Hand-over after the visit to the drives supplier.

They sell servo sets online (amplifier, cables, motor) to builders of small packaging and assembly machines. They need a 200 W AC servo motor with a holding brake and an absolute encoder, mainly for vertical axes that must not drop when the supply fails. Volume is 40,000 a year. It is a mid-priced product: buyers compare prices, but a stopped machine costs them more than the motor.

**Ratings**
- 0.64 Nm continuous, 1.9 Nm peak; 3000 r/min rated, 6000 at most.
- Their amplifier has a 340 V DC link and gives 1.4 A continuous, 4.3 A peak. At the rating the motor may ask for 111 V between lines.
- The brake holds 1.3 Nm with the supply off, and releases on 24 V DC, also when that is 10% low.
- Position to 18 bits a turn. The turn count survives a power cut; a battery in the cabinet is available.
- A belt pulls 245 N across the middle of the shaft end; 98 N pushes along it.

**Fit**
- 60 mm square flange, pilot 50 h7 and 3 mm high, four M5 screws on a 70 mm circle.
- Shaft 14 h6, plain, ending 30 mm from the mounting face.
- At most 130 mm behind that face, 50 mm above the shaft's axis as shipped, and 1.6 kg.
- Their cable plugs are fixed and leave on one side, held by M2 screws. Power: four 1.2 mm pins in a row at 3.2 mm pitch. Brake: two of the same. Encoder: nine 0.6 mm pins in rows of five and four, 2 mm pitch. No loose leads.

**Surroundings**
- Bolted to an aluminium plate of 250 x 250 x 6 mm, in air of 40 °C.
- Washdown splashes and dust: IP65, except where the shaft passes.
- Motors travel singly by parcel. Bent or dirty contacts come back as returns, so they must arrive clean and straight.

---

**Torque inside a 60 mm square**

The amplifier fixes the torque constant: 0.64 Nm / 1.4 A = 0.46 Nm/A. The flange fixes the outside, and four long bolts must also pass down the body. I give the core 56 mm and put the bolts near the corners, 30.8 mm from the axis.

I choose nine teeth and six poles, with one coil on each tooth, because such coils have short ends and the length is limited. Three coils of 103 turns in series make a phase of 309 turns. With winding factors of 0.866 and 0.966, 0.46 Nm/A needs 0.28 mWb a pole. A tooth then carries 0.24 mWb, and 0.24 mWb / (6 x 24.5 mm x 0.97) is 1.7 T. That is as far as I want to push M270-35A sheet, so the teeth are 6 mm wide and the stack is 70 sheets of 0.35 mm.

A one-piece core ring would be simpler to stamp, but a needle would have to wind it from inside. A slot lined with film has 44 mm² between the teeth, and a 2 mm lane for the needle takes 9 of that. Two coil sides of 0.46 mm wire need 2 x 103 x 0.46² x 0.866 = 37.7 mm² even in perfect layers, so they no longer fit. I therefore stamp single teeth, wind them in the open, close the ring by tongue and groove and weld the seams.

The rotor has two rows of six NdFeB arcs on sintered cores, set 10 degrees apart against cogging. Each 3.25 g magnet pulls outward with 0.00325 x 0.0155 x 628² = 20 N at 6000 r/min. That is 0.13 MPa on its glue, which bears several, so glue and a 0.2 mm glass wrap are enough. The rotor is 34.2 mm across in a 35 mm bore, which leaves a 0.4 mm air gap.

**The frame, and its price in heat**

An aluminium shell round the stator would conduct best, but it needs a separate power socket, leads and seals. Instead I mould a bakelite frame over the wound stator, its wiring board and the power socket. The phase pins run straight into the board, so no power lead is left to chafe or leak. Four steel sleeves take the tie bolts' pull off the resin. They also join flange, core and housing electrically, through an earth pin brazed to the core and to one sleeve.

The loss is 3 x 1.4² x 3.54 ohm = 21 W cold. The frame's nose reaches into a pocket in the flange and squeezes a 1.5 mm silicone gap pad to 1.2 mm, so the front coil ends have a short way to the machine. Even so, bakelite conducts poorly, and this is the design's main weakness.

**Bearings**

The belt's 245 N acts 15 mm before the face. The bearings' middles lie 4.2 and 92.2 mm behind it, so the front one carries 245 x 107.2 / 88 = 298 N and the rear one 53 N. I use a 6003 in front and a 6000 behind. The C45 shaft sees 245 x 12 = 2.9 Nm where 14 mm steps up to 17, which is 11 MPa.

One bearing must be fixed lengthwise. Fixing the front one would put the whole motor's length tolerance into the encoder, whose disc runs 0.5 mm from its receiver. So the rear one is clamped, and the front one slides against a wave washer. The frame's spigots, 54 g7 in H7, set the two bearings in line.

**A brake sized for a glazed lining**

A permanent-magnet brake is compact, but it releases only in a band of voltage and with the right polarity. I take springs and a plain electromagnet. Six springs, each 9.4 N/mm x 3.78 mm = 35.5 N, press with 213 N. Two faces at 18.5 mm mean radius give 2 x 213 x 0.3 x 0.0185 = 2.4 Nm. On a lining glazed to a friction of 0.18 they give 1.42 Nm, and that case sizes the springs.

The gap is what is left of a 7 mm spacer after a 3.08 mm lining and a 3.8 mm armature: 0.12 mm, or 0.07 to 0.17 at the ends of their tolerances. The magnet body is sintered, because its deep coil pocket can be pressed. At 1.3 T on the inner pole it pulls about 290 N, and the new gap takes about 180 ampere-turns. The coil gives 1600 x 21.6 V / 73 ohm = 473 when cold and 10% low; the rest is left for the iron and a hot coil.

The brake sits between the rotor and the rear bearing, in a die-cast A380 housing. Its socket's two pins plug into contacts inside, so no lead has to be threaded through the wall.

**Encoder**

A magnetic encoder would be cheaper, but it would sit some 15 mm behind the brake's electromagnet. I take an optical one: an 18-bit glass disc, a lamp in a moulded PPS frame, and the receiver on a round board. The cabinet's battery keeps the turn count. Six thin leads with a loop of slack run from the encoder socket to a keyed plug.

**Making it and closing it**

At 40,000 a year tools pay for themselves. Flange and housing are die-cast and then machined on their fits. Laminations, brake plates and retainer are stamped; rotor cores, brake hub and magnet body are sintered; sockets and encoder cover are moulded in PBT. Bearings, magnets, wire, screws and O-rings are bought.

The rotor goes into the flange first, with its shaft held between centres against the magnets' pull while the stator comes down over it. Then the brake is lifted with 24 V and its housing lowered. Lead-ins on hub and disc let the spline find itself. Four M3 tie bolts close the body. The rear bearing, encoder, gasket and cover follow. Four cover screws give access to the encoder for service; a new brake lining means opening the whole motor.

**Against the brief**

- 0.64 and 1.9 Nm: 0.46 Nm/A gives 0.64 at 1.4 A and 1.98 at 4.3 A before saturation. To be tested.
- Continuous duty at 40 °C: to be tested, and doubtful. I estimate about 140 °C in the winding. The class H wire and class F film stand that, but it is over class B's 130 °C, about the long-term limit of the PBT insulators, which must change to PPS. If a heat run confirms it, the frame needs a better-conducting compound; a lower rating would miss the 0.64 Nm, and only the buyer can grant it.
- Speed and voltage: back EMF is 83 V between lines at 3000 r/min and 167 V at 6000, against about 240 V from the link. The inductive share of the 111 V is to be measured.
- Holding 1.3 Nm: not yet shown. I calculate 1.42 Nm new and 1.39 with the gap worn to 0.2 mm, both on a glazed lining and with springs at their nominal force. A set more than 6% weak would miss it, so the springs must be sorted by force or made stronger, and their force is to be tested.
- Release at 21.6 V: to be tested, hot and worn. At 120 °C the coil gives 340 ampere-turns, and a 0.2 mm gap takes about 255 to balance the springs; the iron's share must be worked out first.
- 18 bits and turn count: met by the disc, the receiver and the cabinet's battery; accuracy to be tested.
- Shaft loads: met on stress, with 11 MPa in the shaft, or 22 at the step's notch, against about 250 for C45 in fatigue, and (98 + 40) / 3 = 46 N, the wave washer's push included, on each of the rear bearing's retainer screws, 14 MPa of 320; bearing life to be tested.
- Flange, pilot, screws, shaft and plug pins: met as drawn, with 60 mm square, 50 h7 x 3, four 5.8 mm holes on 70, 14 h6 to 30 mm, pins of 1.2 at 3.2 and 0.6 at 2 mm, and M2 inserts for the plugs. All three sockets stand on top, and no lead leaves the body.
- Length: met, 116 of 130 mm. Height: met, 43.5 of 50 mm over the brake socket's cap.
- Mass: about 1.4 kg estimated, to be weighed.
- IP65: O-rings, gasket and moulded or bonded sockets close every joint; to be tested. The shaft has only an open 0.4 mm ring gap and the bearing's own seals.
- Shipping: the pins end below their shrouds' rims, under soft caps. Drop test to be done.
- Volume: the processes suit it, but 360,000 teeth a year must be wound, and the cycle times are still to be worked out. Price: not costed; that must come before tools are ordered.

One more risk: the resin over the core is only 1.6 to 1.9 mm thick at the flats. It shrinks onto steel and may crack, so it needs thermal cycling before the mould is released.

design.py (build123d, millimetres) builds the pieces and their assembly, and ends with product, the parts list, where each made piece names the folder of its shop programs. Its other words: bodies: what moves as one, the first standing still; joins: how the copies of a body hold; joints: a tree, each at 0 in the pose drawn; after: joints that move first; stops: copies that meet at the end of a range; springs: their two ends; cables: drawn only; order: each copy with the way it comes from, and how far; show: about six seconds of the product at work; stands: false if it is held, hung or bolted down; mounted: what a wall, door or bench holds; carries: the load of its use; yearly: how many are made in a year; spec: the ratings, loads, sizes and flows of such a product; drives: what moves each axis; tools: tool points with their payload; tolerances: datums, sizes and fits that matter, by piece. Part 1 of 2:

FILE: design.py
"""AC servo motor, 200 W, 60 mm frame, with holding brake and absolute encoder.

Pieces on the motor's axis are built with Z along the shaft, measured rearward from the mounting
face (a "station"), Y up and X toward the label. Sockets and caps stand on their own XY plane.
"""
import functools
import math

from build123d import *


# ---------------------------------------------------------------- outline of the body
FRAME = 60
RELIEF, RELIEF_R = 20, 4.75  # corner reliefs, for the heads of the mounting screws
EDGE_R = 1
FRAME_FRONT, FRAME_REAR, HOUSING_REAR, COVER_REAR = 8, 48, 92, 116
RESIN_DRAFT, HOUSING_DRAFT, CAST_DRAFT, CORE_DRAFT = 0.6, 0.75, 1.5, 3
SEAM = 0.2
TIE_AT, COVER_SCREW_AT = (16, 26.3), (26.3, 16)  # two pinwheels of four
M2, M25, M3 = (2, 0.4), (2.5, 0.45), (3, 0.5)  # diameter, pitch
M2_CLEAR, M25_CLEAR, M3_CLEAR = 2.4, 2.8, 3.4
SLEEVE = (3.3, 4.5)  # steel, round each tie bolt from flange to housing
DOWEL, DOWEL_AT = (2.5, 6), (TIE_AT[0], -TIE_AT[1])  # one at each end of the frame
DOWEL_SUNK, DOWEL_ROOM, DOWEL_PLAY = 3.5, 0.5, 0.2
LEAD_IN = 0.3
DRILL_POINT = 140

# ---------------------------------------------------------------- flange: 60 frame, pilot 50 h7, 4 x M5 on 70
FLANGE_T, FLANGE_R = 7, 5
PILOT_D, PILOT_H = 50, 3
BOLT_CIRCLE, BOLT_HOLE = 70, 5.8
SHAFT_HOLE = 17.8
REGISTER_D, REGISTER_DEPTH = 54, 3.6  # takes the frame's spigots
SEAL_CORD, SEAL_DEPTH, SEAL_WIDTH = 1, 0.8, 1.3
POCKET_FLOOR, POCKET_R = 3.5, (19.6, 26.3)
FRONT_HUB_END, HUB_CORNER = 6.1, 0.6
HEAT_PAD = (40.6, 51.4, 1.5)  # between the frame's nose and the pocket's floor, squeezed by a fifth

# ---------------------------------------------------------------- shaft and bearings
FRONT_BEARING, REAR_BEARING = (17, 35, 10), (10, 26, 8)  # 6003 and 6000
FRONT_SPLIT, REAR_SPLIT = 22.8, 15.1  # the inner rings' outsides
FRONT_BEARING_AT, REAR_BEARING_AT = -0.8, 88.2
REAR_BEARING_END = REAR_BEARING_AT + REAR_BEARING[2]
FRONT_FLOAT, REAR_FIT = 0.02, 0.01  # the front outer ring slides in the flange's G7; the rear one sits in H7
WAVE_D, WAVE_T, WAVE_GAP, WAVE_PRESS = (28, 34.5), 0.3, 1, 0.2
SHAFT_D, SHAFT_OUT, SHAFT_CHAMFER, SHAFT_BLEND = 14, 30, 0.5, 0.6  # 14 h6
CENTRE_D, CENTRE_PILOT, CENTRE_DEPTH = 4.2, 2, 4
COLLAR_D, CORE_SEAT, WAIST_D, HUB_SEAT, NECK_D, STUB_D = 21, 18, 17, 16, 14, 8
SHAFT_REAR, STUB_THREAD = 102, 7
TIP_D, TIP_L, TIP_FLAT = 7.4, 1.6, 2.7  # its flat clocks the code disc to the poles
BEARING_FIT, STUB_FIT = 0.004, 0.004  # k5, tight in the inner rings; h5, close in the disc's hub
HUB_FIT = 0.035  # s6, tight in the H7 bores of the rotor's cores and the brake's hub
PRESS_FIT, SLIP_FIT, MOULDED_PLAY = 0.03, 0.03, 0.2
LIMITS = {(8, "h5"): (-6, 0), (10, "k5"): (1, 7), (14, "h6"): (-11, 0), (16, "s6"): (28, 39), (17, "k5"): (1, 9), (18, "s6"): (28, 39),
          (26, "H7"): (0, 21), (35, "G7"): (9, 34), (50, "h7"): (-25, 0), (54, "H7"): (0, 30), (54, "g7"): (-40, -10)}  # ISO 286, in microns

# ---------------------------------------------------------------- stator: 9 teeth
TEETH, FIRST_TOOTH = 9, 110
SHEET_T, SHEETS = 0.35, 70
STACK_AT, STACK = 13.4, SHEET_T * SHEETS
STACK_END = STACK_AT + STACK
CORE_D, BORE_D = 56, 35
TOOTH_W, SHOE_AT, YOKE_AT, YOKE_FLAT = 6, 18.5, 24, 10  # beside its flat the yoke runs square to the seams
SHOE_W, SHOE_TIP, SHOE_FLAT = 10.4, 0.6, 7.2
TONGUE_R, TONGUE_AT, WELD_NOTCH = 0.5, 26, 0.3
PEG_D, PEG_AT, PEG_L = 1.5, 25.2, 2
LOCK_D, LOCK_H, LOCK_GRIP, LOCKS = 1, 0.2, 0.01, [(26.3, -3), (26.3, 3)]  # half-sheared dimples, by which the die locks the sheets together
LINER_T, LINER_LAP, LINER_PLAY = 0.125, 1.9, 0.02  # the film laps each insulator: 2 from wire to iron
SADDLE_T, SADDLE_R = 2.5, 0.4
COIL_BUILD, COIL_WIRE, COIL_TAIL_AT = (3.5, 4.9), 0.46, (21.5, 2)  # 12 layers, with room for 103 turns of the thickest grade 2 wire
CHEEK_R, CHEEK_PLAY, GATE_FLAT = (17.7, 26.1), 0.1, 0.15  # the inner cheek's face and the outer one's back
CHEEK_GAP = 1.3  # lets the resin in between neighbouring cheeks, onto the liners
CHEEK_H = [SADDLE_T + build + CHEEK_PLAY for build in COIL_BUILD]
WIRING_AT, WIRING_T, WIRING_D = STACK_END + CHEEK_H[1], 1, (36.2, 53)
TAB_W, TAB_TOP, TAIL_OUT = 10, 31.9, 0.2
TAIL_END = WIRING_AT + WIRING_T + TAIL_OUT
COIL_HOLE, PIN_HOLE = 0.8, 1.4
EARTH_R, EARTH_LAP, EARTH_ROOM = 26.8, 2, 0.02  # the earth pin passes outside the cheeks, and runs on past its sleeve
SPIGOT_D, NOSE_L, SPIGOT_R, SPIGOT_L = REGISTER_D - SLIP_FIT, 3.3, 24.5, 2.5  # g7: the spigots set the two bearings in line
HUB_ROOM, MANDREL_PLAY, NARROW_GAP = 0.2, 0.02, 4.4  # the coils stand close for so far beyond the stack
LABEL, LABEL_R, LABEL_AT = (27, 24, 0.2), 1.5, 24.7

# ---------------------------------------------------------------- rotor: 6 poles in two rows
POLES, ROW_SKEW = 6, 10
ROW_L = STACK / 2
ROTOR_CORE_D, KEY_W, KEY_H = 28.2, 1.3, 0.6
MAGNET_W, MAGNET_T, MAGNET_EDGE = 12.8, 2.8, 2.3
WRAP_T = 0.2  # leaves an air gap of 0.4
PUTTY, PUTTY_AT = (3, 1.2), 12.3

# ---------------------------------------------------------------- brake
BRAKE_D, POLE_FACE, BRAKE_BACK = 53.5, 62.5, 87
BRAKE_GAP = 0.12  # when new; it opens as the lining wears
ARMATURE_T, PLATE_T, SPACER_L = 3.8, 2.8, 7  # the plates are ground from 4 and 3 mm strip
LINING_T = SPACER_L - ARMATURE_T - BRAKE_GAP
PLATE_AT = POLE_FACE - SPACER_L - PLATE_T
LINING_AT = PLATE_AT + PLATE_T
ARMATURE_AT = LINING_AT + LINING_T
BRAKE_BORE, ARMATURE_BORE, PLATE_BORE = 14.6, 15.5, 32.4
COIL_POCKET, COIL_DEPTH = (25, 41), 19
BRAKE_CIRCLE, LEAD_ANGLE, LEAD_SLOT = 47, 70, 5.7
SPACER_ANGLE, SPRING_SPREAD = LEAD_ANGLE + 60, 20  # a spring stands on each side of each spacer
LEAD_NOTCH, NOTCH_ANGLE = (20.8, 14), 66  # in the armature, for the terminal: floor and width
TERMINAL, TERMINAL_TOP, TERMINAL_FLOOR, TONGUE_L = (6.8, 6.8), 23.4, 21.1, 6.5  # under the brake's socket
BRAKE_CONTACT, LEAD_D, LEAD_WAY = (1.9, 2.8), 0.7, (0.9, 1.6)
SPACER_D, SPACER_BORE, SPACER_PLAY, SPACER_THREAD = 5, 3.2, 0.2, 7
SPRINGS, SPRING_D, SPRING_WIRE, SPRING_COILS, SPRING_FREE = 6, 4, 0.75, 10, 14.9
SPRING_POCKET, SPRING_DEPTH = 4.3, 11
SPRING_FITTED = SPRING_DEPTH + BRAKE_GAP
BOBBIN_T, BOBBIN_PLAY, POTTING_T, POTTING_SUNK, WINDING_D = 0.9, 0.1, 0.7, 0.3, 40.4
LINING_D, LINING_BORE, LINING_RELIEF = 41, 33, 0.3  # the rubbing ring, and the web inside it
SPLINES, SPLINE_D, SPLINE_ROOT, SPLINE_W, SPLINE_PLAY = 12, 27.5, 24.5, 3.2, 0.1
SPLINE_COLLAR = (31.6, 2.3)  # lengthens the disc's teeth into the fixed plate's bore
HUB_LEAD, DISC_LEAD, PUNCH_LAND = 0.8, 0.6, 0.2  # the teeth's ends catch a disc that lies up to 1.5 off centre
HUB_L, HUB_CLEAR = 9, 0.8  # clear of the lifted armature
HUB_AT = POLE_FACE - ARMATURE_T - HUB_CLEAR - HUB_L

# ---------------------------------------------------------------- brake housing
PARTING = 53.7
SLIDE_LAND, LEDGE_PAD, MARK_FROM = (-9.4, 62.5, 2.5, 0.1), (24.8, 27.8, 0.2), 49  # left by the die: edge, end, corner, height; two edges, height
REAR_HUB_D, RIM_D = 31, (44, 47.8)
BEARING_NIP = 0.2  # the outer ring stands proud of the hub, so that the retainer clamps even one 0.12 under width
REAR_HUB_END = REAR_BEARING_END - BEARING_NIP
BRAKE_SCREWS = (18.5, LEAD_ANGLE)  # radius and first angle of three
RETAINER_SCREWS, BOARD_SCREWS = (16.5, LEAD_ANGLE + 40), (19.7, LEAD_ANGLE + 70)
BOSS_D, NIB_D, NIB_L, NIB_PLAY = 6.4, 4.5, 1, 0.04
COVER_THREAD, SOCKET_THREAD = 6.5, 3.5
RETAINER_T, RETAINER_BORE, RETAINER_EAR = 1.5, 22, 3.7

# ---------------------------------------------------------------- encoder
DISC, DISC_AT, TRACK_R, LAMP_ANGLE = (12, 32, 1), 103.5, 13, 190
DISC_HUB_D, DISC_SEAT, DISC_HUB_END, HUB_WEB = 13, (18, 1.5), 104.8, 2.3
DISC_PLAY, KEY_POCKET = 0.1, (7.9, 1.8, 1.1, 0.05)  # room to centre the disc; for the shaft's tip: across, deep, corner, play
FLOOR_AT, FLOOR_T, FLOOR_BORE, SHIELD_D, SHIELD_T, POST_D = 100.1, 1.3, 15, 45.4, 1.2, 5.6
LAMP_D, LAMP_L, LAMP_RIM, LAMP_LEAD, LAMP_PITCH, LAMP_REACH = 4.6, 2.8, (5.4, 0.8), 0.45, 2.54, 18.2
LAMP_GUIDE, LAMP_CONTACT = (2.6, 5.5, 0.8), (1.35, 3.4, 1.9, 0.4)  # wide, high, mouth; across, long, and the same of its rim
BOARD_AT, BOARD_T, BOARD_D, LAMP_HOLE = 107, 1.6, 46, 1.4
BOARD_PEG, PEG_HOLE, PEG_CIRCLE, PEG_ANGLES = (1.6, 3.2), 1.65, 41.2, (110, 330)  # these pin the board to its frame
BOARD_END = BOARD_AT + BOARD_T
RECEIVER = (5, 5, 2)
HEADER, HEADER_AT, HEADER_PITCH, PLUG = (10.75, 4.05, 4.25), (-6, 4), 1.25, (8.75, 5.7, 2.8)

# ---------------------------------------------------------------- encoder cover
COVER_DRAFT, COVER_WALL, COVER_END_WALL = 0.6, 2.4, 2.2
SCALLOP, SCALLOP_R = (22.2, 12.2), 3
EAR_T, TIE_POCKET, TIE_ROOF = 4, 5.5, 8
GASKET_T, GASKET_GAP, GASKET_LAP = 1, 0.8, 1
COVER_PAD, COVER_PAD_Y, COVER_PAD_R, COVER_PAD_FRONT = (-3.6, 21.6), (29.5, 32), (1.5, 5), 92.5
WINDOW, WINDOW_SHIFT, WINDOW_DEPTH = (14.5, 12.5), 1, 13

# ---------------------------------------------------------------- sockets: x, height, station, turn
POWER_AT, BRAKE_SOCKET_AT, ENCODER_AT = (-5.5, 33.8, 38.5, 0), (9.6, 31.6, 58, -13), (9.6, COVER_PAD_Y[1], 104.3, -9)
POWER_PAD, PAD_STEP, POWER_INSERTS = (26.8, 18), (0.7, 0.4), (20, 12)  # M2 plug screws
POWER_SHROUD, BRAKE_SHROUD, SHROUD_H, SHROUD_T, SHROUD_R = (14.4, 7.4), (9, 7.6), 5.2, 0.9, 1
SOCKET_FOOT, SOCKET_LIP, POLARISER = 2.2, 0.8, (1, 0.8)
PAD_SLOT, PAD_SLOT_AT = (1, 4, 0.6), 8.7  # at each end of the power socket
PIN_D, PIN_PITCH, PIN_UP, PIN_RUN, PIN_BEND = 1.2, 3.2, 4.5, 30.1, 1.5
BRAKE_BASE, BRAKE_BASE_R, BRAKE_EAR_T, BRAKE_HOLES = (18.6, 15.6, 3.6), 2, 1.5, (13.8, 11.4)
HEAD_ROOM, LEAD_HOLE, SOCKET_SEAL, SOCKET_BUSH = 4.8, 8, 9, 5
PIN_COLLAR, PIN_DOWN = (1.9, 0.6), BRAKE_SOCKET_AT[1] - TERMINAL_TOP + BRAKE_CONTACT[1] - 0.4
ENCODER_FLANGE = [(22.8, 18.2, 4, 0.7), (21.6, 17, 3.4, 1.3)]  # long, wide, corner, top
INDEX_NOTCH, BLOCK_WAIST = (0.8, 0.7), (10, 9.8)  # in the flange's front edge; between the screws' bosses
ENCODER_BLOCK, ENCODER_INSERTS, ENCODER_MOUTH = (19.2, 14, 5), (14.4, 9.2), (10.4, 7, 4)
ENCODER_PLUG, ENCODER_PITCH, SIGNAL_D, SIGNAL_PIN = (19.6, 16, 3, 1), 2, (0.6, 1), (3.4, 4.2)
INSERT_D, INSERT_L = 3, 3
CONTACT_GRIP = 0.1  # by which a pin spreads each finger of its contact
CAP_T, CAP_GRIP, CAP_FULLNESS, CAP_FLARE = 0.9, 0.2, 8, (4, 2.5, 2)
# a cap's roof, from the top of its wall to the drip in its middle: (inward, height)
POWER_ROOF = [(0, 4.4), (0.35, 5.7), (1.3, 6.6), (2.4, 7.4), (3.4, 8.4), (4.2, 8.8)]
BRAKE_ROOF = [(0, 4.3), (0.35, 5.6), (1.3, 6.4), (2.4, 7), (3.4, 7.9), (4.3, 8.3)]
ENCODER_ROOF = [(0, 3), (0.4, 4.2), (1.6, 4.8), (3.5, 5), (5.2, 5.5), (6.5, 6.5), (7.5, 6.9)]
WASHER_M3, WASHER_M2 = (5.8, 0.7), (4.3, 0.6)  # captive under the heads
PAN_HEAD = {2: (4, 1.6), 2.5: (5, 2.1), 3: (5.6, 2.4)}  # ISO 7045
BUTTON_HEAD = (5.7, 1.65, 2)  # ISO 7380 M3

UP = (Align.CENTER, Align.CENTER, Align.MIN)
DOWN = (Align.CENTER, Align.CENTER, Align.MAX)


# ================================================================ helpers
def tan(angle):
    return math.tan(math.radians(angle))


def polar(radius, angle):
    return radius * math.cos(math.radians(angle)), radius * math.sin(math.radians(angle))


def station(z):
    return Plane.XY.offset(z)


def seat(x, height, z, turn=0):
    """The plane on top of the motor on which a socket stands."""
    along = polar(1, turn)
    return Plane((x, height, z), x_dir=(-along[0], 0, along[1]), z_dir=(0, 1, 0))


def pinwheel(x, y):
    return [(x, y), (-y, x), (-x, -y), (y, -x)]


def three(radius, first):
    return [polar(radius, first + 120 * k) for k in range(3)]


def corners(width, depth):
    return [(x * width / 2, y * depth / 2) for x, y in ((1, -1), (-1, 1), (1, 1), (-1, -1))]


def row(count, pitch):
    return [(k - (count - 1) / 2) * pitch for k in range(count)]


def section(*points):
    """Half a section through the axis, from (radius, z) points."""
    with BuildSketch(Plane.XZ) as half:
        Polygon(*points, align=None)
    return half.sketch


def ring(bore, outside, start, end):
    return section((bore / 2, start), (outside / 2, start), (outside / 2, end), (bore / 2, end))


def rounded(plane, width, depth, radius, at=(0, 0)):
    with BuildSketch(plane) as outline:
        with Locations(at):
            RectangleRounded(width, depth, radius)
    return outline.sketch


def point_depth(diameter):
    return diameter / 2 / tan(DRILL_POINT / 2)


def drill_depth(thread, depth):
    return depth + 1.6 * thread[1]


def tapped_hole(thread, depth):
    """A blind tapped hole that goes down from z = 0."""
    major, minor, drilled = thread[0] / 2, (thread[0] - thread[1]) / 2, drill_depth(thread, depth)
    with BuildPart() as hole:
        revolve(section((0, 0), (major, 0), (major, -depth), (minor, -depth), (minor, -drilled),
                        (0, -drilled - point_depth(2 * minor))), Axis.Z)
    return hole.part


def body_outline(z, inset=0):
    """The square body with its four corner reliefs."""
    side, relief = FRAME - 2 * inset, RELIEF - inset
    with BuildSketch(station(z)) as outline:
        Rectangle(side, side)
        with GridLocations(2 * relief + FRAME / 2, 2 * relief + FRAME / 2, 2, 2):
            RectangleRounded(FRAME / 2, FRAME / 2, RELIEF_R + inset, mode=Mode.SUBTRACT)
        fillet([v for v in outline.vertices() if max(abs(v.X), abs(v.Y)) > side / 2 - 0.01], EDGE_R)
    return outline.sketch


def drafted_body(start, end, draft, inset=0):
    """A length of the body that narrows from start to end."""
    with BuildPart() as length:
        loft([body_outline(start, inset), body_outline(end, inset + abs(end - start) * tan(draft))], ruled=True)
    return length.part


def scallop(z, corner, grow=0):
    """The room for a screw head, open to the outside from this inner corner."""
    size = FRAME / 4
    centre = tuple(math.copysign(abs(c) + size / 2, c) for c in corner)
    return rounded(station(z), size + 2 * grow, size + 2 * grow, SCALLOP_R + grow, centre)


def spline_outline(z, play=0):
    """The brake hub's teeth."""
    high = SPLINE_D - SPLINE_ROOT
    with BuildSketch(station(z)) as outline:
        Circle(SPLINE_ROOT / 2 + play)
        with PolarLocations(SPLINE_D / 2 - high, SPLINES):
            RectangleRounded(2 * (high + play), SPLINE_W + 2 * play, max(0.6 + play, 0.3))
    return outline.sketch


def dowel_hole():
    """A blind reamed hole that goes down from z = 0."""
    radius, depth = DOWEL[0] / 2, DOWEL_SUNK + DOWEL_ROOM
    with BuildPart() as hole:
        revolve(section((0, 0), (radius + SEAM, 0), (radius, -SEAM), (radius, -depth), (0, -depth - point_depth(DOWEL[0]))), Axis.Z)
    return hole.part


EAR_SCALLOPS, TIE_SCALLOPS = pinwheel(*SCALLOP), pinwheel(*SCALLOP[::-1])
COVER_INSET = (HOUSING_REAR - PARTING) * tan(HOUSING_DRAFT)
TOOTH_ANGLES = [FIRST_TOOTH + k * 360 / TEETH for k in range(TEETH)]
POWER_PINS, BRAKE_PINS = row(4, PIN_PITCH), row(2, PIN_PITCH)
EARTH_PIN, *PHASE_PINS = POWER_PINS
SEAM_ANGLE = 180 / TEETH
BOARD_PEGS = [polar(PEG_CIRCLE / 2, angle) for angle in PEG_ANGLES]
ENCODER_PINS = [(x, side * ENCODER_PITCH / 2) for count, side in ((5, -1), (4, 1)) for x in row(count, ENCODER_PITCH)]
SPRING_PLACES = [place for side in (-1, 1) for place in three(BRAKE_CIRCLE / 2, SPACER_ANGLE + side * SPRING_SPREAD)]
WAVE_FLOOR = FRONT_BEARING_AT - WAVE_GAP


# ================================================================ flange and shaft
def flange_pocket():
    """The cored ring behind the flange, which takes the frame's nose and its heat."""
    (inner, outer), lean, corner = POCKET_R, tan(CORE_DRAFT), FRONT_HUB_END - HUB_CORNER
    hub = inner - (corner - POCKET_FLOOR) * lean
    with BuildPart() as pocket:
        revolve(section((inner, POCKET_FLOOR), (outer, POCKET_FLOOR), (outer + (FRAME_FRONT - POCKET_FLOOR) * lean, FRAME_FRONT), (0, FRAME_FRONT),
                        (0, FRONT_HUB_END), (hub - HUB_CORNER, FRONT_HUB_END), (hub, corner)), Axis.Z)
        fillet(pocket.edges().filter_by(GeomType.CIRCLE).group_by(Axis.Z)[0], HUB_CORNER)
    return pocket.part


def register(face, way):
    """The bore for one of the frame's spigots, with the O-ring's rebate at its mouth."""
    bore = REGISTER_D / 2
    return [(bore + SEAL_WIDTH, face), (bore + SEAL_WIDTH, face + way * SEAL_DEPTH), (bore, face + way * SEAL_DEPTH)]


def make_flange():
    pilot, hole, bore = PILOT_D / 2, SHAFT_HOLE / 2, (FRONT_BEARING[1] + FRONT_FLOAT) / 2
    floor = FRAME_FRONT - REGISTER_DEPTH
    with BuildPart() as flange:
        extrude(rounded(Plane.XY, FRAME, FRAME, FLANGE_R), amount=FLANGE_T, taper=CAST_DRAFT)
        chamfer(flange.edges().group_by(Axis.Z)[0], LEAD_IN)
        add(drafted_body(FLANGE_T, FRAME_FRONT, CORE_DRAFT, 2 * SEAM))
        revolve(section((0, 0), (pilot, 0), (pilot, LEAD_IN - PILOT_H), (pilot - LEAD_IN, -PILOT_H), (0, -PILOT_H)), Axis.Z)
        add(flange_pocket(), mode=Mode.SUBTRACT)
        # shaft hole and bearing seat
        revolve(section((0, -PILOT_H), (hole, -PILOT_H), (hole, WAVE_FLOOR), (bore, WAVE_FLOOR), (bore, FRONT_HUB_END - LEAD_IN),
                        (bore + LEAD_IN, FRONT_HUB_END), (0, FRONT_HUB_END)), Axis.Z, mode=Mode.SUBTRACT)
        revolve(section(*register(FRAME_FRONT, -1), (REGISTER_D / 2, floor), (pilot, floor), (pilot, FRAME_FRONT)), Axis.Z, mode=Mode.SUBTRACT)
        with PolarLocations(BOLT_CIRCLE / 2, 4, 45):
            Hole(BOLT_HOLE / 2)
            Cone(BOLT_HOLE / 2 + SEAM, BOLT_HOLE / 2, SEAM, align=UP, mode=Mode.SUBTRACT)
        with Locations(*pinwheel(*TIE_AT)):
            Hole(M3[0] / 2)
            Cone(M3[0] / 2 + LEAD_IN, M3[0] / 2, LEAD_IN, align=UP, mode=Mode.SUBTRACT)
        with Locations((*DOWEL_AT, FRAME_FRONT)):
            add(dowel_hole(), mode=Mode.SUBTRACT)
    return flange.part


def make_heat_pad():
    with BuildPart() as pad:
        revolve(ring(*HEAT_PAD[:2], 0, HEAT_PAD[2]), Axis.Z)
    return pad.part


# diameter, from, to
FRONT_STEPS = [(SHAFT_D, -SHAFT_OUT, -PILOT_H), (FRONT_BEARING[0] + BEARING_FIT, -PILOT_H, FRONT_BEARING_AT + FRONT_BEARING[2])]
REAR_STEPS = [(TIP_D, SHAFT_REAR, SHAFT_REAR - TIP_L), (STUB_D - STUB_FIT, SHAFT_REAR - TIP_L, REAR_BEARING_END - LEAD_IN),
              (REAR_BEARING[0] + BEARING_FIT, REAR_BEARING_END - LEAD_IN, REAR_BEARING_AT),
              (NECK_D, REAR_BEARING_AT, HUB_AT + HUB_L), (HUB_SEAT + HUB_FIT, HUB_AT + HUB_L, HUB_AT), (WAIST_D, HUB_AT, STACK_END),
              (CORE_SEAT + HUB_FIT, STACK_END, STACK_AT)]


def stepped(steps):
    """(radius, z) along rising steps, each with a chamfer at its start."""
    points, last = [], 0
    for diameter, start, end in steps:
        edge = min(SHAFT_CHAMFER if start < -PILOT_H else LEAD_IN, (diameter - last) / 2 - 0.05)
        points += [(diameter / 2 - edge, start), (diameter / 2, start + math.copysign(edge, end - start)), (diameter / 2, end)]
        last = diameter
    return points


def make_shaft():
    front = stepped([*FRONT_STEPS, (COLLAR_D, FRONT_STEPS[-1][2], STACK_AT)])
    cone = (CENTRE_D - CENTRE_PILOT) / 2 / tan(30)
    with BuildPart() as shaft:
        revolve(section((0, -SHAFT_OUT), *front, *stepped(REAR_STEPS)[::-1], (0, SHAFT_REAR)), Axis.Z)
        fillet(shaft.edges().filter_by(GeomType.CIRCLE).filter_by_position(Axis.Z, -PILOT_H, -PILOT_H).sort_by(SortBy.RADIUS)[0], SHAFT_BLEND)
        with Locations((TIP_FLAT, 0, SHAFT_REAR)):
            Box(TIP_D, TIP_D, TIP_L, align=(Align.MIN, Align.CENTER, Align.MAX), mode=Mode.SUBTRACT)
        with BuildSketch(Plane.XZ):  # centre hole, DIN 332 A2
            with Locations((0, -SHAFT_OUT)):
                Polygon((0, 0), (CENTRE_D / 2, 0), (CENTRE_PILOT / 2, cone), (CENTRE_PILOT / 2, CENTRE_DEPTH),
                        (0, CENTRE_DEPTH + point_depth(CENTRE_PILOT)), align=None)
        revolve(axis=Axis.Z, mode=Mode.SUBTRACT)
        with Locations((0, 0, SHAFT_REAR)):
            add(tapped_hole(M3, STUB_THREAD), mode=Mode.SUBTRACT)
            Cone(0, CENTRE_D / 2, CENTRE_D / 2 / tan(30), align=DOWN, mode=Mode.SUBTRACT)
    return shaft.part


# ================================================================ rotor
def make_rotor_core():
    with BuildPart() as core:
        with BuildSketch():
            Circle(ROTOR_CORE_D / 2)
            with PolarLocations(ROTOR_CORE_D / 2, POLES, 180 / POLES):  # keys between the magnets
                RectangleRounded(2 * KEY_H, KEY_W, 0.3)
            Circle(CORE_SEAT / 2, mode=Mode.SUBTRACT)
        extrude(amount=ROW_L)
        chamfer([e for e in core.edges().filter_by(GeomType.CIRCLE) if abs(e.radius - CORE_SEAT / 2) < 0.01], LEAD_IN)
    return core.part


def magnet_crown():
    """Centre and radius of a magnet's outer arc: it thins toward its edges, for a sine field."""
    top, half = ROTOR_CORE_D / 2 + MAGNET_T, MAGNET_W / 2
    rise = top - math.sqrt((ROTOR_CORE_D / 2 + MAGNET_EDGE) ** 2 - half ** 2)
    radius = (half ** 2 + rise ** 2) / (2 * rise)
    return top - radius, radius


def make_magnet():
    centre, radius = magnet_crown()
    with BuildPart() as magnet:
        with BuildSketch():
            with Locations((centre, 0)):
                Circle(radius)
            Rectangle(CORE_D, MAGNET_W, mode=Mode.INTERSECT)
            Circle(ROTOR_CORE_D / 2, mode=Mode.SUBTRACT)
        extrude(amount=ROW_L)
    return magnet.part


def make_magnet_wrap():
    centre, radius = magnet_crown()
    with BuildPart() as wrap:
        with BuildSketch():
            RegularPolygon(centre, POLES)
            offset(amount=radius + WRAP_T)
        extrude(amount=ROW_L)
        with BuildSketch():
            RegularPolygon(centre, POLES)
            offset(amount=radius)
        extrude(amount=ROW_L, mode=Mode.SUBTRACT)
    return wrap.part


def make_balance_putty():
    with BuildPart() as putty:
        Cylinder(PUTTY[0] / 2, PUTTY[1], align=UP)
        fillet(putty.edges().sort_by(Axis.Z)[-1], 1)
    return putty.part


# ================================================================ stator
def slot_side(inset=0, play=0):
    """Half a slot, from the shoe along the tooth and the yoke to the seam, set in from the iron by inset and from the seam by play."""
    (c, s), lean = polar(1, SEAM_ANGLE), tan(SEAM_ANGLE)
    shoe, knee = SHOE_AT + inset, (YOKE_AT - inset, YOKE_FLAT / 2 - inset * tan(SEAM_ANGLE / 2))
    reach = knee[0] * c + knee[1] * s
    return [(shoe, shoe * lean - play / c), (shoe, TOOTH_W / 2 + inset), (knee[0], TOOTH_W / 2 + inset), knee, (reach * c + play * s, reach * s - play * c)]


def mirrored(points):
    return [(x, -y) for x, y in points]


def lamination_outline():
    outer, bore = CORE_D / 2, BORE_D / 2
    shoe = math.sqrt(bore ** 2 - (SHOE_W / 2) ** 2)
    side = [(shoe, SHOE_W / 2), (shoe + SHOE_TIP, SHOE_W / 2), (SHOE_AT, SHOE_FLAT / 2), *slot_side()[1:],
            polar(outer - WELD_NOTCH, SEAM_ANGLE), polar(outer, SEAM_ANGLE - math.degrees(WELD_NOTCH / outer))]
    other = mirrored(side)
    with BuildSketch() as outline:
        with BuildLine():
            Polyline(*side)
            ThreePointArc(side[-1], (outer, 0), other[-1])
            Polyline(*other)
            ThreePointArc(side[0], (bore, 0), other[0])
        make_face()
        with Locations(polar(TONGUE_AT, SEAM_ANGLE)):
            Circle(TONGUE_R)
        with Locations(polar(TONGUE_AT, -SEAM_ANGLE)):
            Circle(TONGUE_R, mode=Mode.SUBTRACT)
        with Locations((PEG_AT, 0)):
            Circle(PEG_D / 2, mode=Mode.SUBTRACT)
    return outline.sketch


def make_lamination():
    """Its two dimples are pressed into the pits of the next sheet."""
    with BuildPart() as lamination:
        extrude(lamination_outline(), amount=SHEET_T)
        with Locations(*LOCKS):
            Cylinder(LOCK_D / 2, SHEET_T + LOCK_H, align=UP)
            Cylinder((LOCK_D - LOCK_GRIP) / 2, LOCK_H, align=UP, mode=Mode.SUBTRACT)
    return lamination.part


def make_end_lamination():
    """Pierced instead of dimpled, so that one stack parts from the next."""
    with BuildPart() as lamination:
        extrude(lamination_outline(), amount=SHEET_T)
        with Locations(*LOCKS):
            Hole((LOCK_D - LOCK_GRIP) / 2)
    return lamination.part


def make_slot_liner():
    """Film round one side of a coil, about the middle of the stack. Its flap is folded down after winding, and parts the phases."""
    inside = slot_side(LINER_T, LINER_T + LINER_PLAY)
    with BuildPart() as liner:
        with BuildSketch():
            Polygon(*slot_side(0, LINER_PLAY), align=None)
            Polygon(*inside, align=None, mode=Mode.SUBTRACT)
            with Locations(inside[0]):  # the flap's free edge
                Rectangle(LINER_T / 2, 4 * LINER_T, align=(Align.MIN, Align.CENTER), mode=Mode.SUBTRACT)
        extrude(amount=STACK / 2 + LINER_LAP, both=True)
    return liner.part


def make_insulator():
    """Stands on the end of a tooth, behind the ends of its liners: a saddle for the wire between two cheeks."""
    (inner, outer), (knee, edge) = CHEEK_R, slot_side(0, CHEEK_GAP / 2 + CHEEK_PLAY)[3:]
    back = [knee, edge, tuple(a + b for a, b in zip(edge, polar(CORE_D / 8, SEAM_ANGLE)))]
    with BuildPart() as insulator:
        with Locations(((SHOE_AT + YOKE_AT) / 2, 0)):
            Box(YOKE_AT - inner, TOOTH_W, SADDLE_T, align=UP)
        fillet(insulator.edges().filter_by(Axis.X).group_by(Axis.Z)[-1], SADDLE_R - LINER_T)
        with BuildSketch():
            with Locations(((inner + SHOE_AT) / 2, 0)):
                RectangleRounded(SHOE_AT - inner, 2 * inner * tan(SEAM_ANGLE), LINER_T)
        extrude(amount=CHEEK_H[0], taper=RESIN_DRAFT)
        with BuildSketch():
            Polygon(*mirrored(back), *back[::-1], align=None)
            Circle(outer, mode=Mode.INTERSECT)
            Rectangle(2 * (outer - GATE_FLAT), CORE_D, mode=Mode.INTERSECT)
        extrude(amount=CHEEK_H[1], taper=RESIN_DRAFT)
        with Locations((PEG_AT, 0)):
            Cylinder((PEG_D - MOULDED_PLAY) / 2, PEG_L, align=DOWN)
        chamfer(insulator.edges().sort_by(Axis.Z)[0], SEAM)
    return insulator.part


def coil_sections():
    """(x, build) from the shoe to the yoke."""
    mouth, root, _, knee, _ = slot_side(LINER_T, LINER_T + LINER_PLAY)
    (low, high), lean = COIL_BUILD, tan(SEAM_ANGLE)
    return [(mouth[0], low), (mouth[0] + (high - low) / lean, high), (knee[0] - (root[1] + high - knee[1]) * lean, high), (knee[0], knee[1] - root[1])]


def coil_outline(x, build, long):
    return rounded(Plane.YZ.offset(x), TOOTH_W + 2 * (LINER_T + build), long + 2 * (SADDLE_T + build), build + SADDLE_R)


def make_coil():
    """The winding on one tooth, about the middle of the stack, with its two ends."""
    start = STACK / 2 + SADDLE_T + 1
    with BuildPart() as coil:
        loft([coil_outline(x, build, STACK) for x, build in coil_sections()], ruled=True)
        extrude(coil_outline(0, 0, STACK), amount=CORE_D, mode=Mode.SUBTRACT)
        with Locations(*[(COIL_TAIL_AT[0], side * COIL_TAIL_AT[1], start) for side in (-1, 1)]):
            Cylinder(COIL_WIRE / 2, TAIL_END - STACK_AT - STACK / 2 - start, align=UP)
    return coil.part


def wiring_outline(z):
    with BuildSketch(station(z)) as outline:
        Circle(WIRING_D[1] / 2)
        with Locations((POWER_AT[0] - PHASE_PINS[1], TAB_TOP)):
            RectangleRounded(TAB_W, TAB_TOP / 2, 1, align=(Align.CENTER, Align.MAX))
        fillet([v for v in outline.vertices() if WIRING_D[0] / 2 < v.Y < WIRING_D[1] / 2 + 0.01], 1)
        Circle(WIRING_D[0] / 2, mode=Mode.SUBTRACT)
    return outline.sketch


def coil_tails(angle):
    """Where the start and the end of the coil on the tooth at this angle come up."""
    reach, spread = math.hypot(*COIL_TAIL_AT), math.degrees(math.atan2(COIL_TAIL_AT[1], COIL_TAIL_AT[0]))
    return [polar(reach, angle - spread), polar(reach, angle + spread)]


def make_wiring_board():
    with BuildPart() as board:
        extrude(wiring_outline(0), amount=WIRING_T)
        with Locations(*[tail for angle in TOOTH_ANGLES for tail in coil_tails(angle)]):
            Hole(COIL_HOLE / 2)
        with Locations(*[(POWER_AT[0] - x, PIN_RUN) for x in PHASE_PINS]):
            Hole(PIN_HOLE / 2)
    return board.part


def tooth_head():
    """The room of one coil's end, on the end of its tooth."""
    sections = [*coil_sections()[:2], (YOKE_AT + LINER_T, COIL_BUILD[1])]
    with BuildPart() as head:
        loft([coil_outline(x, build, 0) for x, build in sections], ruled=True)
        split(bisect_by=Plane.XY)
        Cylinder(CHEEK_R[1] - LINER_T, STACK, mode=Mode.INTERSECT)
    return head.part


@functools.cache
def wound_stator():
    """The room of the wound stator in its frame."""
    head, core, back = tooth_head(), CORE_D / 2, CHEEK_R[1]
    inner, outer = math.hypot(SHOE_AT + LINER_T, CHEEK_R[0] * tan(SEAM_ANGLE)), YOKE_AT - LINER_T
    low, gap, high = [STACK_AT - depth for depth in (CHEEK_H[0], NARROW_GAP, CHEEK_H[1])]
    with BuildPart() as stator:
        revolve(section((0, low), (inner, low), (inner, gap), (outer, gap), (outer, high), (back, high), (back, STACK_AT), (core, STACK_AT),
                        (core, STACK_END), (back, STACK_END), (back, TAIL_END), (0, TAIL_END)), Axis.Z)
        with Locations(*[Rot(0, 0, angle) * Pos(0, 0, STACK_AT) * Rot(180, 0, 0) for angle in TOOTH_ANGLES]):
            add(head)
        with Locations(station(STACK_AT)):
            with PolarLocations(math.hypot(*slot_side()[-1]), TEETH, FIRST_TOOTH + SEAM_ANGLE):
                Box(core - outer, CHEEK_GAP, CHEEK_H[1], align=(Align.MIN, Align.CENTER, Align.MAX), mode=Mode.SUBTRACT)
        extrude(wiring_outline(WIRING_AT), amount=WIRING_T)
    return stator.part


def frame_bore():
    """(radius, z) of the frame's bore. The mandrel slips through the stack; the front end clears the bearing."""
    mandrel, front, web = (BORE_D - MANDREL_PLAY) / 2, CHEEK_R[0] - 0.05, FRONT_HUB_END + HUB_ROOM
    return [(front + (STACK_AT - web) * tan(RESIN_DRAFT), web), (front, STACK_AT), (mandrel, STACK_AT), (mandrel, STACK_END),
            (mandrel + (FRAME_REAR - STACK_END) * tan(1), FRAME_REAR)]


def make_tie_sleeve():
    """Takes its bolt's pull off the resin, and bonds flange and housing metal to metal."""
    with BuildPart() as sleeve:
        revolve(ring(*SLEEVE, 0, FRAME_REAR - FRAME_FRONT), Axis.Z)
    return sleeve.part


def make_stator_frame():
    top, spigot = seat(*POWER_AT), SPIGOT_D / 2
    nose, tail, web = FRAME_FRONT - NOSE_L, FRAME_REAR + SPIGOT_L, FRONT_HUB_END + HUB_ROOM
    hub, pad_h = POCKET_R[0] + HUB_ROOM, POWER_AT[1] - FRAME / 2 + 1
    dowel, dowel_l = (DOWEL[0] + DOWEL_PLAY) / 2, DOWEL[1] - DOWEL_SUNK + DOWEL_ROOM
    with BuildPart() as frame:
        add(drafted_body(FRAME_REAR, FRAME_FRONT, RESIN_DRAFT))
        # pad of the power socket
        extrude(rounded(top.offset(-pad_h), *POWER_PAD, 0.6), amount=pad_h - PAD_STEP[1], taper=1)
        extrude(rounded(top, *[size - 2 * PAD_STEP[0] for size in POWER_PAD], 0.4), amount=-PAD_STEP[1])
        for x in (-PAD_SLOT_AT, PAD_SLOT_AT):
            extrude(rounded(top, *PAD_SLOT[:2], 0.3, (x, 0)), amount=-PAD_SLOT[2], mode=Mode.SUBTRACT)
        # spigots into the flange and the brake housing
        revolve(section((0, nose), (spigot - LEAD_IN, nose), (spigot, nose + LEAD_IN), (spigot, tail - LEAD_IN), (spigot - LEAD_IN, tail), (0, tail)), Axis.Z)
        revolve(section((0, nose), (hub, nose), (hub - 0.1, web - HUB_CORNER), (hub - 0.1 - HUB_CORNER, web), *frame_bore(), (SPIGOT_R - 0.2, FRAME_REAR),
                        (SPIGOT_R, tail), (0, tail)), Axis.Z, mode=Mode.SUBTRACT)
        with Locations(Pos(*DOWEL_AT, FRAME_FRONT), Pos(*DOWEL_AT, FRAME_REAR) * Rot(180, 0, 0)):
            Cylinder(dowel, dowel_l, align=UP, mode=Mode.SUBTRACT)
            Cone(dowel + LEAD_IN, dowel, LEAD_IN, align=UP, mode=Mode.SUBTRACT)
        # what is moulded in
        add(wound_stator(), mode=Mode.SUBTRACT)
        with Locations(*[(x, y, FRAME_FRONT) for x, y in pinwheel(*TIE_AT)]):
            Cylinder(SLEEVE[1] / 2, FRAME_REAR - FRAME_FRONT, align=UP, mode=Mode.SUBTRACT)
        with Locations(top):
            add(power_socket_foot(), mode=Mode.SUBTRACT)
            add(power_pins(EARTH_ROOM), mode=Mode.SUBTRACT)
            with Locations(*corners(*POWER_INSERTS)):
                Cylinder(INSERT_D / 2, INSERT_L, align=DOWN, mode=Mode.SUBTRACT)
    return frame.part


def make_label():
    with BuildPart() as label:
        extrude(rounded(Plane.XY, *LABEL[:2], LABEL_R), amount=LABEL[2])
    return label.part


# ================================================================ sockets and caps
def shroud(z, size):
    """The wall round a row of pins, with a rib that keys the plug."""
    inside = [side - 2 * SHROUD_T for side in size]
    with BuildPart() as wall:
        extrude(rounded(station(z), *size, SHROUD_R), amount=SHROUD_H, taper=RESIN_DRAFT)
        with BuildSketch(station(z + SHROUD_H)):
            RectangleRounded(*[side + 0.1 for side in inside], 0.4)
            with Locations((-PIN_PITCH / 2, inside[1] / 2)):
                Rectangle(POLARISER[0], 2 * POLARISER[1], mode=Mode.SUBTRACT)
        extrude(amount=-SHROUD_H, taper=RESIN_DRAFT, mode=Mode.SUBTRACT)
    return wall.part


def power_socket_foot():
    """What lies in the frame's pad; its lip locks it there."""
    with BuildPart() as foot:
        extrude(rounded(Plane.XY, *POWER_SHROUD, SHROUD_R), amount=-SOCKET_FOOT)
        extrude(rounded(station(-SOCKET_FOOT), *[side + 2 * SOCKET_LIP for side in POWER_SHROUD], SHROUD_R), amount=SOCKET_LIP)
    return foot.part


def make_power_socket():
    with BuildPart() as socket:
        add(power_socket_foot())
        add(shroud(0, POWER_SHROUD))
        with Locations(*[(x, 0) for x in POWER_PINS]):
            Hole(PIN_D / 2)
    return socket.part


def bent_pin(plane, drop, end, room=0):
    """Comes down through the socket by drop, and bends toward end."""
    with BuildPart() as pin:
        with BuildLine(plane):
            FilletPolyline((0, PIN_UP), (0, -drop), end, radius=PIN_BEND)
        with BuildSketch(station(PIN_UP)):
            Circle(PIN_D / 2 + room)
        sweep()
        chamfer([end.edge() for end in pin.faces().filter_by(GeomType.PLANE)], SEAM)
    return pin.part


def make_power_pin():
    """Runs back into the wiring board."""
    drop = POWER_AT[1] - PIN_RUN
    return bent_pin(Plane.YZ, drop, (TAIL_END - POWER_AT[2], -drop))


def earth_path():
    """The earth pin's drop, its bend and its run along the core's end face to the inner side of the nearest sleeve."""
    reach, x = math.hypot(*TIE_AT), POWER_AT[0] - EARTH_PIN
    lead = math.acos((EARTH_R + (SLEEVE[1] + PIN_D) / 2) / reach)
    bend = math.degrees(math.atan2(TIE_AT[1], TIE_AT[0]) + lead)
    c, s = polar(1, bend)
    y = (EARTH_R - x * c) / s
    return POWER_AT[1] - y, bend, y * c - x * s + reach * math.sin(lead) + EARTH_LAP


def make_earth_pin(room=0):
    """One wire from the plug to the core and to a tie sleeve, as thick as the phases' pins."""
    drop, bend, run = earth_path()
    down, across = polar(run, bend)
    return bent_pin(Plane.XZ, drop, (-across, -drop - down), room)


def power_pins(room=0):
    return [Pos(EARTH_PIN, 0) * make_earth_pin(room), *[Pos(x, 0) * make_power_pin() for x in PHASE_PINS]]


def brake_pin_outline():
    """Pointed at both ends: the lower one finds its contact inside the shut housing."""
    pin, collar, top = PIN_D / 2, PIN_COLLAR[0] / 2, BRAKE_BASE[2] + PIN_UP
    low = (BRAKE_BASE[2] - PIN_COLLAR[1]) / 2
    return [(0, -PIN_DOWN), (pin - LEAD_IN, -PIN_DOWN), (pin, LEAD_IN - PIN_DOWN), (pin, low), (collar, low), (collar, low + PIN_COLLAR[1]),
            (pin, low + PIN_COLLAR[1]), (pin, top - LEAD_IN), (pin - LEAD_IN, top), (0, top)]


def make_brake_pin():
    with BuildPart() as pin:
        revolve(section(*brake_pin_outline()), Axis.Z)
    return pin.part

def make_brake_socket():
    long, wide, high = BRAKE_BASE
    ears, plug_screws = corners(*BRAKE_HOLES)[:2], corners(*BRAKE_HOLES)[2:]
    bush, lean = LEAD_HOLE / 2 - 0.1, SOCKET_BUSH * tan(1)
    with BuildPart() as socket:
        extrude(rounded(Plane.XY, long, wide, BRAKE_BASE_R), amount=high, taper=1)
        fillet(socket.edges().group_by(Axis.Z)[-1], 0.3)
        for x, y in ears:  # the corners are sunk for the screws' heads
            centre = (x + math.copysign(HEAD_ROOM / 2, x), y + math.copysign(HEAD_ROOM / 2, y))
            extrude(rounded(station(BRAKE_EAR_T), 2 * HEAD_ROOM, 2 * HEAD_ROOM, HEAD_ROOM / 2, centre), amount=high - BRAKE_EAR_T, mode=Mode.SUBTRACT)
        add(shroud(high, BRAKE_SHROUD))
        # the bush that lines the leads' hole
        revolve(section((bush - 1.1, 0), (bush, 0), (bush - lean, -SOCKET_BUSH), (bush - 1.1 + lean, -SOCKET_BUSH)), Axis.Z)
        revolve(ring(SOCKET_SEAL, SOCKET_SEAL + 2 * SEAL_WIDTH, 0, SEAL_DEPTH), Axis.Z, mode=Mode.SUBTRACT)
        with Locations(*ears, *plug_screws):
            Hole(M2_CLEAR / 2)
        with Locations(*plug_screws):
            Cylinder(INSERT_D / 2, INSERT_L, align=UP, mode=Mode.SUBTRACT)
        with Locations(*[(x, 0) for x in BRAKE_PINS]):
            add(make_brake_pin(), mode=Mode.SUBTRACT)
    return socket.part


def encoder_pin_outline():
    """A thin contact on a thick shank, which ends in the solder tail."""
    (contact, shank), floor = [d / 2 for d in SIGNAL_D], ENCODER_BLOCK[2] - ENCODER_MOUTH[2]
    top, foot = floor + SIGNAL_PIN[0], floor - SIGNAL_PIN[1]
    return [(0, foot), (shank, foot), (shank, floor - 0.9), (contact, floor - 0.5), (contact, top - 0.15), (contact - 0.15, top), (0, top)]


def make_encoder_pin():
    with BuildPart() as pin:
        revolve(section(*encoder_pin_outline()), Axis.Z)
    return pin.part


def make_encoder_socket():
    top = ENCODER_BLOCK[2]
    with BuildPart() as socket:
        extrude(rounded(Plane.XY, *ENCODER_PLUG[:3]), amount=-ENCODER_PLUG[3])
        for long, wide, corner, high in ENCODER_FLANGE:
            extrude(rounded(Plane.XY, long, wide, corner), amount=high)
        extrude(rounded(station(high), *ENCODER_BLOCK[:2], 2), amount=top - high, taper=RESIN_DRAFT)
        for side in (-1, 1):
            extrude(rounded(station(high), BLOCK_WAIST[0], ENCODER_BLOCK[1], 1, (0, side * (BLOCK_WAIST[1] + ENCODER_BLOCK[1]) / 2)),
                    amount=top - high, taper=-RESIN_DRAFT, mode=Mode.SUBTRACT)
        with Locations((0, -wide / 2, high)):
            Box(INDEX_NOTCH[0], 2 * INDEX_NOTCH[1], high - ENCODER_FLANGE[0][3], align=DOWN, mode=Mode.SUBTRACT)
        with BuildSketch(station(top)):
            RectangleRounded(*ENCODER_MOUTH[:2], 0.6)
            with Locations((0, ENCODER_MOUTH[1] / 2)):
                Rectangle(2 * POLARISER[0], 2 * POLARISER[1], mode=Mode.SUBTRACT)
        extrude(amount=-ENCODER_MOUTH[2], taper=1, mode=Mode.SUBTRACT)
        with Locations(*[(x, y, top) for x, y in corners(*ENCODER_INSERTS)]):
            Cylinder(INSERT_D / 2, INSERT_L, align=DOWN, mode=Mode.SUBTRACT)
        with Locations(*ENCODER_PINS):
            add(make_encoder_pin(), mode=Mode.SUBTRACT)
    return socket.part


def cap_outline(z, long, wide, fullness):
    """A section of a cap: round at a fullness of 2, nearly square at 8."""
    rays = [polar(1, 10 * k + 5) for k in range(36)]
    points = [Vector(long * x / reach, wide * y / reach, z) for x, y in rays for reach in [(abs(x) ** fullness + abs(y) ** fullness) ** (1 / fullness)]]
    return Face(Wire([Edge.make_spline(points, periodic=True, parameters=list(range(len(points) + 1)))]))


def cap_outside(size, roof, flare):
    """Flared walls, a round shoulder and a roof that rises to a round drip."""
    long, wide = [side / 2 + CAP_T for side in size]
    eaves = roof[0][1]
    wall = [(-(eaves - z) * tan(flare), z) for z in (0, eaves / 2)]
    line, sections = Edge.make_spline([Vector(*point) for point in wall + roof]), []
    for k in range(25):
        inset, z, _ = line @ (k / 24)
        half, way = wide - inset, min(max(inset, 0) / (wide / 2 + 2), 1)
        boxy = 1 - way * way * (3 - 2 * way)
        sections.append(cap_outline(z, half + (long - wide) * boxy, half, 2 + (CAP_FULLNESS - 2) * boxy))
    with BuildPart() as outside:
        loft(sections)
    return outside.part


def cap_inside(size, corner, high):
    """A little smaller than the shroud that it grips."""
    long, wide = [side - 2 * CAP_GRIP for side in size]
    with BuildPart() as inside:
        extrude(rounded(Plane.XY, long, wide, corner), amount=high + 0.1, taper=RESIN_DRAFT)
        with Locations((0, 0, high + 0.1)):  # hollow under the drip
            Cone(2.5, 0.6, 1.7, align=UP)
    return inside.part


# the shroud under each cap: size, corner radius and height; then the cap's roof and flare
POWER_CAP = (POWER_SHROUD, SHROUD_R, SHROUD_H, POWER_ROOF, CAP_FLARE[0])
BRAKE_CAP = (BRAKE_SHROUD, SHROUD_R, SHROUD_H, BRAKE_ROOF, CAP_FLARE[1])
ENCODER_CAP = (ENCODER_BLOCK[:2], 2, ENCODER_BLOCK[2] - ENCODER_FLANGE[1][3], ENCODER_ROOF, CAP_FLARE[2])


def cap(size, corner, high, roof, flare):
    """A shipping cap; moulded in a tool instead of dipped."""
    with BuildPart() as piece:
        add(cap_outside(size, roof, flare))
        add(cap_inside(size, corner, high), mode=Mode.SUBTRACT)
    return piece.part


def make_power_cap():
    return cap(*POWER_CAP)


def make_brake_cap():
    return cap(*BRAKE_CAP)


def make_encoder_cap():
    return cap(*ENCODER_CAP)


# ================================================================ brake
def housing_outside(front=FRAME_REAR, rear=HOUSING_REAR, pad_stock=0):
    """The brake housing's skin, drafted both ways from the parting, with the socket's pad."""
    pad_depth = BRAKE_SOCKET_AT[1] - RELIEF - 1
    foot = [side + 2 * pad_depth * tan(1) for side in BRAKE_BASE[:2]]
    with BuildPart() as skin:
        add(drafted_body(PARTING, rear, HOUSING_DRAFT))
        add(drafted_body(PARTING, front, CAST_DRAFT))
        extrude(rounded(seat(*BRAKE_SOCKET_AT).offset(-pad_depth), *foot, BRAKE_BASE_R), amount=pad_depth + pad_stock, taper=1)
        # the low land that the pad's slide leaves, and the small pad on the ledge
        edge, end, corner, high = SLIDE_LAND
        extrude(rounded(seat((edge + BRAKE_SOCKET_AT[0]) / 2, FRAME / 2 + high, (MARK_FROM + end) / 2), BRAKE_SOCKET_AT[0] - edge, end - MARK_FROM, corner), amount=-0.5)
        inner, outer, high = LEDGE_PAD
        with Locations((inner, RELIEF + high, MARK_FROM)):
            Box(outer - inner, 1, PARTING - MARK_FROM, align=(Align.MIN, Align.MAX, Align.MIN))
    return skin.part


def housing_bosses(end=REAR_HUB_END):
    """The bearing's hub behind the rear wall, with the bosses of the retainer and the encoder."""
    with BuildPart() as bosses:
        with BuildSketch(station(HOUSING_REAR)):
            Circle(REAR_HUB_D / 2)
            with Locations(*three(*RETAINER_SCREWS)):
                Circle(BOSS_D / 2)
        extrude(amount=end - HOUSING_REAR, taper=CORE_DRAFT)
        posts, lean = three(*BOARD_SCREWS), (end - HOUSING_REAR) * tan(CORE_DRAFT)
        with Locations(station(HOUSING_REAR)):
            with Locations(*posts):
                Cone(BOSS_D / 2 + 0.3, BOSS_D / 2 + 0.3 - lean, end - HOUSING_REAR, align=UP)
            with Locations(*[polar(REAR_HUB_D / 2, math.degrees(math.atan2(y, x))) for x, y in posts]):  # webs to the hub
                Cone(BOSS_D / 2, BOSS_D / 2 - lean, end - HOUSING_REAR, align=UP)
    return bosses.part


def make_brake_housing():
    bore, bearing, (inner, outer) = REGISTER_D / 2, (REAR_BEARING[1] + REAR_FIT) / 2, [d / 2 for d in RIM_D]
    with BuildPart() as housing:
        add(housing_outside())
        add(housing_bosses())
        # the rim that centres the cover
        revolve(section((inner, HOUSING_REAR), (outer, HOUSING_REAR), (outer, REAR_HUB_END - LEAD_IN), (outer - LEAD_IN, REAR_HUB_END),
                        (inner + (REAR_HUB_END - HOUSING_REAR) * tan(CORE_DRAFT), REAR_HUB_END)), Axis.Z)
        # register, brake room and bearing seat
        revolve(section((0, FRAME_REAR), *register(FRAME_REAR, 1), (bore, BRAKE_BACK), (bearing + LEAD_IN, BRAKE_BACK), (bearing, BRAKE_BACK + LEAD_IN),
                        (bearing, REAR_HUB_END - LEAD_IN), (bearing + LEAD_IN, REAR_HUB_END), (0, REAR_HUB_END)), Axis.Z, mode=Mode.SUBTRACT)
        with Locations(*pinwheel(*TIE_AT), *three(*BRAKE_SCREWS)):
            with Locations((0, 0, HOUSING_REAR)):
                Hole(M3_CLEAR / 2, HOUSING_REAR - FRAME_REAR)
        with Locations(*[(x, y, REAR_HUB_END) for x, y in three(*RETAINER_SCREWS)]):
            Hole(M25[0] / 2, REAR_HUB_END - BRAKE_BACK)
        with Locations(*[(x, y, REAR_HUB_END) for x, y in three(*BOARD_SCREWS)]):
            CounterBoreHole(M25[0] / 2, NIB_D / 2, NIB_L + 0.2, REAR_HUB_END - BRAKE_BACK)
        with Locations(*[(x, y, HOUSING_REAR) for x, y in pinwheel(*COVER_SCREW_AT)]):
            add(tapped_hole(M3, COVER_THREAD), mode=Mode.SUBTRACT)
        with Locations((*DOWEL_AT, FRAME_REAR)):
            add(dowel_hole(), rotation=(180, 0, 0), mode=Mode.SUBTRACT)
        with Locations(seat(*BRAKE_SOCKET_AT)):
            Cylinder(LEAD_HOLE / 2, FRAME / 4, align=DOWN, mode=Mode.SUBTRACT)
            with Locations(*corners(*BRAKE_HOLES)[:2]):
                add(tapped_hole(M2, SOCKET_THREAD), mode=Mode.SUBTRACT)
    return housing.part


def coil_pocket():
    """The brake coil's ring, and the slot for its leads and their terminal."""
    with BuildSketch(station(POLE_FACE)) as pocket:
        Circle(COIL_POCKET[1] / 2)
        with Locations((BRAKE_SOCKET_AT[0], 0)):
            Rectangle(LEAD_SLOT, BRAKE_D / 2, align=(Align.CENTER, Align.MIN))
        Circle(COIL_POCKET[0] / 2, mode=Mode.SUBTRACT)
    return pocket.sketch


def lead_notch():
    """Passes the coil's terminal."""
    floor, width = LEAD_NOTCH
    with BuildSketch() as notch:
        with PolarLocations(floor + width / 2, 1, NOTCH_ANGLE):
            RectangleRounded(width, width, 2)
    return notch.sketch


def make_magnet_body():
    """Its spigot centres it in the bearing's bore, and is the outer ring's shoulder."""
    bore, outer, spigot = BRAKE_BORE / 2, BRAKE_D / 2, (REAR_BEARING[1] - SLIP_FIT) / 2
    relief = RETAINER_BORE / 2
    with BuildPart() as body:
        revolve(section((bore, POLE_FACE), (outer, POLE_FACE), (outer, BRAKE_BACK - LEAD_IN), (outer - LEAD_IN, BRAKE_BACK), (spigot, BRAKE_BACK),
                        (spigot, REAR_BEARING_AT - LEAD_IN), (spigot - LEAD_IN, REAR_BEARING_AT), (relief, REAR_BEARING_AT),
                        (relief - 0.5, REAR_BEARING_AT - 0.5), (bore, REAR_BEARING_AT - 0.5)), Axis.Z)
        extrude(coil_pocket(), amount=COIL_DEPTH, mode=Mode.SUBTRACT)
        with Locations(station(POLE_FACE)):
            with Locations(*SPRING_PLACES):
                Cylinder(SPRING_POCKET / 2, SPRING_DEPTH, align=UP, mode=Mode.SUBTRACT)
            with PolarLocations(BRAKE_CIRCLE / 2, 3, SPACER_ANGLE):
                add(tapped_hole(M3, SPACER_THREAD), rotation=(180, 0, 0), mode=Mode.SUBTRACT)
        with Locations(*[(x, y, BRAKE_BACK) for x, y in three(*BRAKE_SCREWS)]):
            Hole(M3[0] / 2, BRAKE_BACK - POLE_FACE - COIL_DEPTH)
    return body.part


BOBBIN_AT = POLE_FACE + POTTING_SUNK + POTTING_T
BOBBIN_L = POLE_FACE + COIL_DEPTH - BOBBIN_AT
BOBBIN_BORE = COIL_POCKET[0] + 2 * BOBBIN_PLAY
BARREL_D = BOBBIN_BORE + 2 * BOBBIN_T + 0.2


def bobbin_bore():
    """Drafted from both ends."""
    waist, lean = BOBBIN_BORE / 2, BOBBIN_L / 2 * tan(RESIN_DRAFT)
    return [(waist + lean, BOBBIN_L), (waist, BOBBIN_L / 2), (waist + lean, 0)]


def make_bobbin():
    rim, barrel, root = COIL_POCKET[1] / 2 - 2 * BOBBIN_PLAY, BARREL_D / 2, BOBBIN_T + 0.15
    with BuildPart() as bobbin:
        revolve(section(*bobbin_bore(), (rim, 0), (rim, BOBBIN_T), (barrel, root), (barrel, BOBBIN_L - root),
                        (rim, BOBBIN_L - BOBBIN_T), (rim, BOBBIN_L)), Axis.Z)
    return bobbin.part


def make_brake_coil():
    with BuildPart() as coil:
        revolve(ring(BARREL_D, WINDING_D, BOBBIN_T + 0.15, BOBBIN_L - BOBBIN_T - 0.15), Axis.Z)
    return coil.part


def make_potting():
    """The cap over the coil; the resin also soaks down round the winding"""
    with BuildPart() as potting:
        revolve(ring(*COIL_POCKET, 0, POTTING_T), Axis.Z)
    return potting.part


TERMINAL_AT = (BRAKE_SOCKET_AT[0], TERMINAL_TOP, BRAKE_SOCKET_AT[2])
CONTACT_PLACES = [polar(x, BRAKE_SOCKET_AT[3]) for x in BRAKE_PINS]
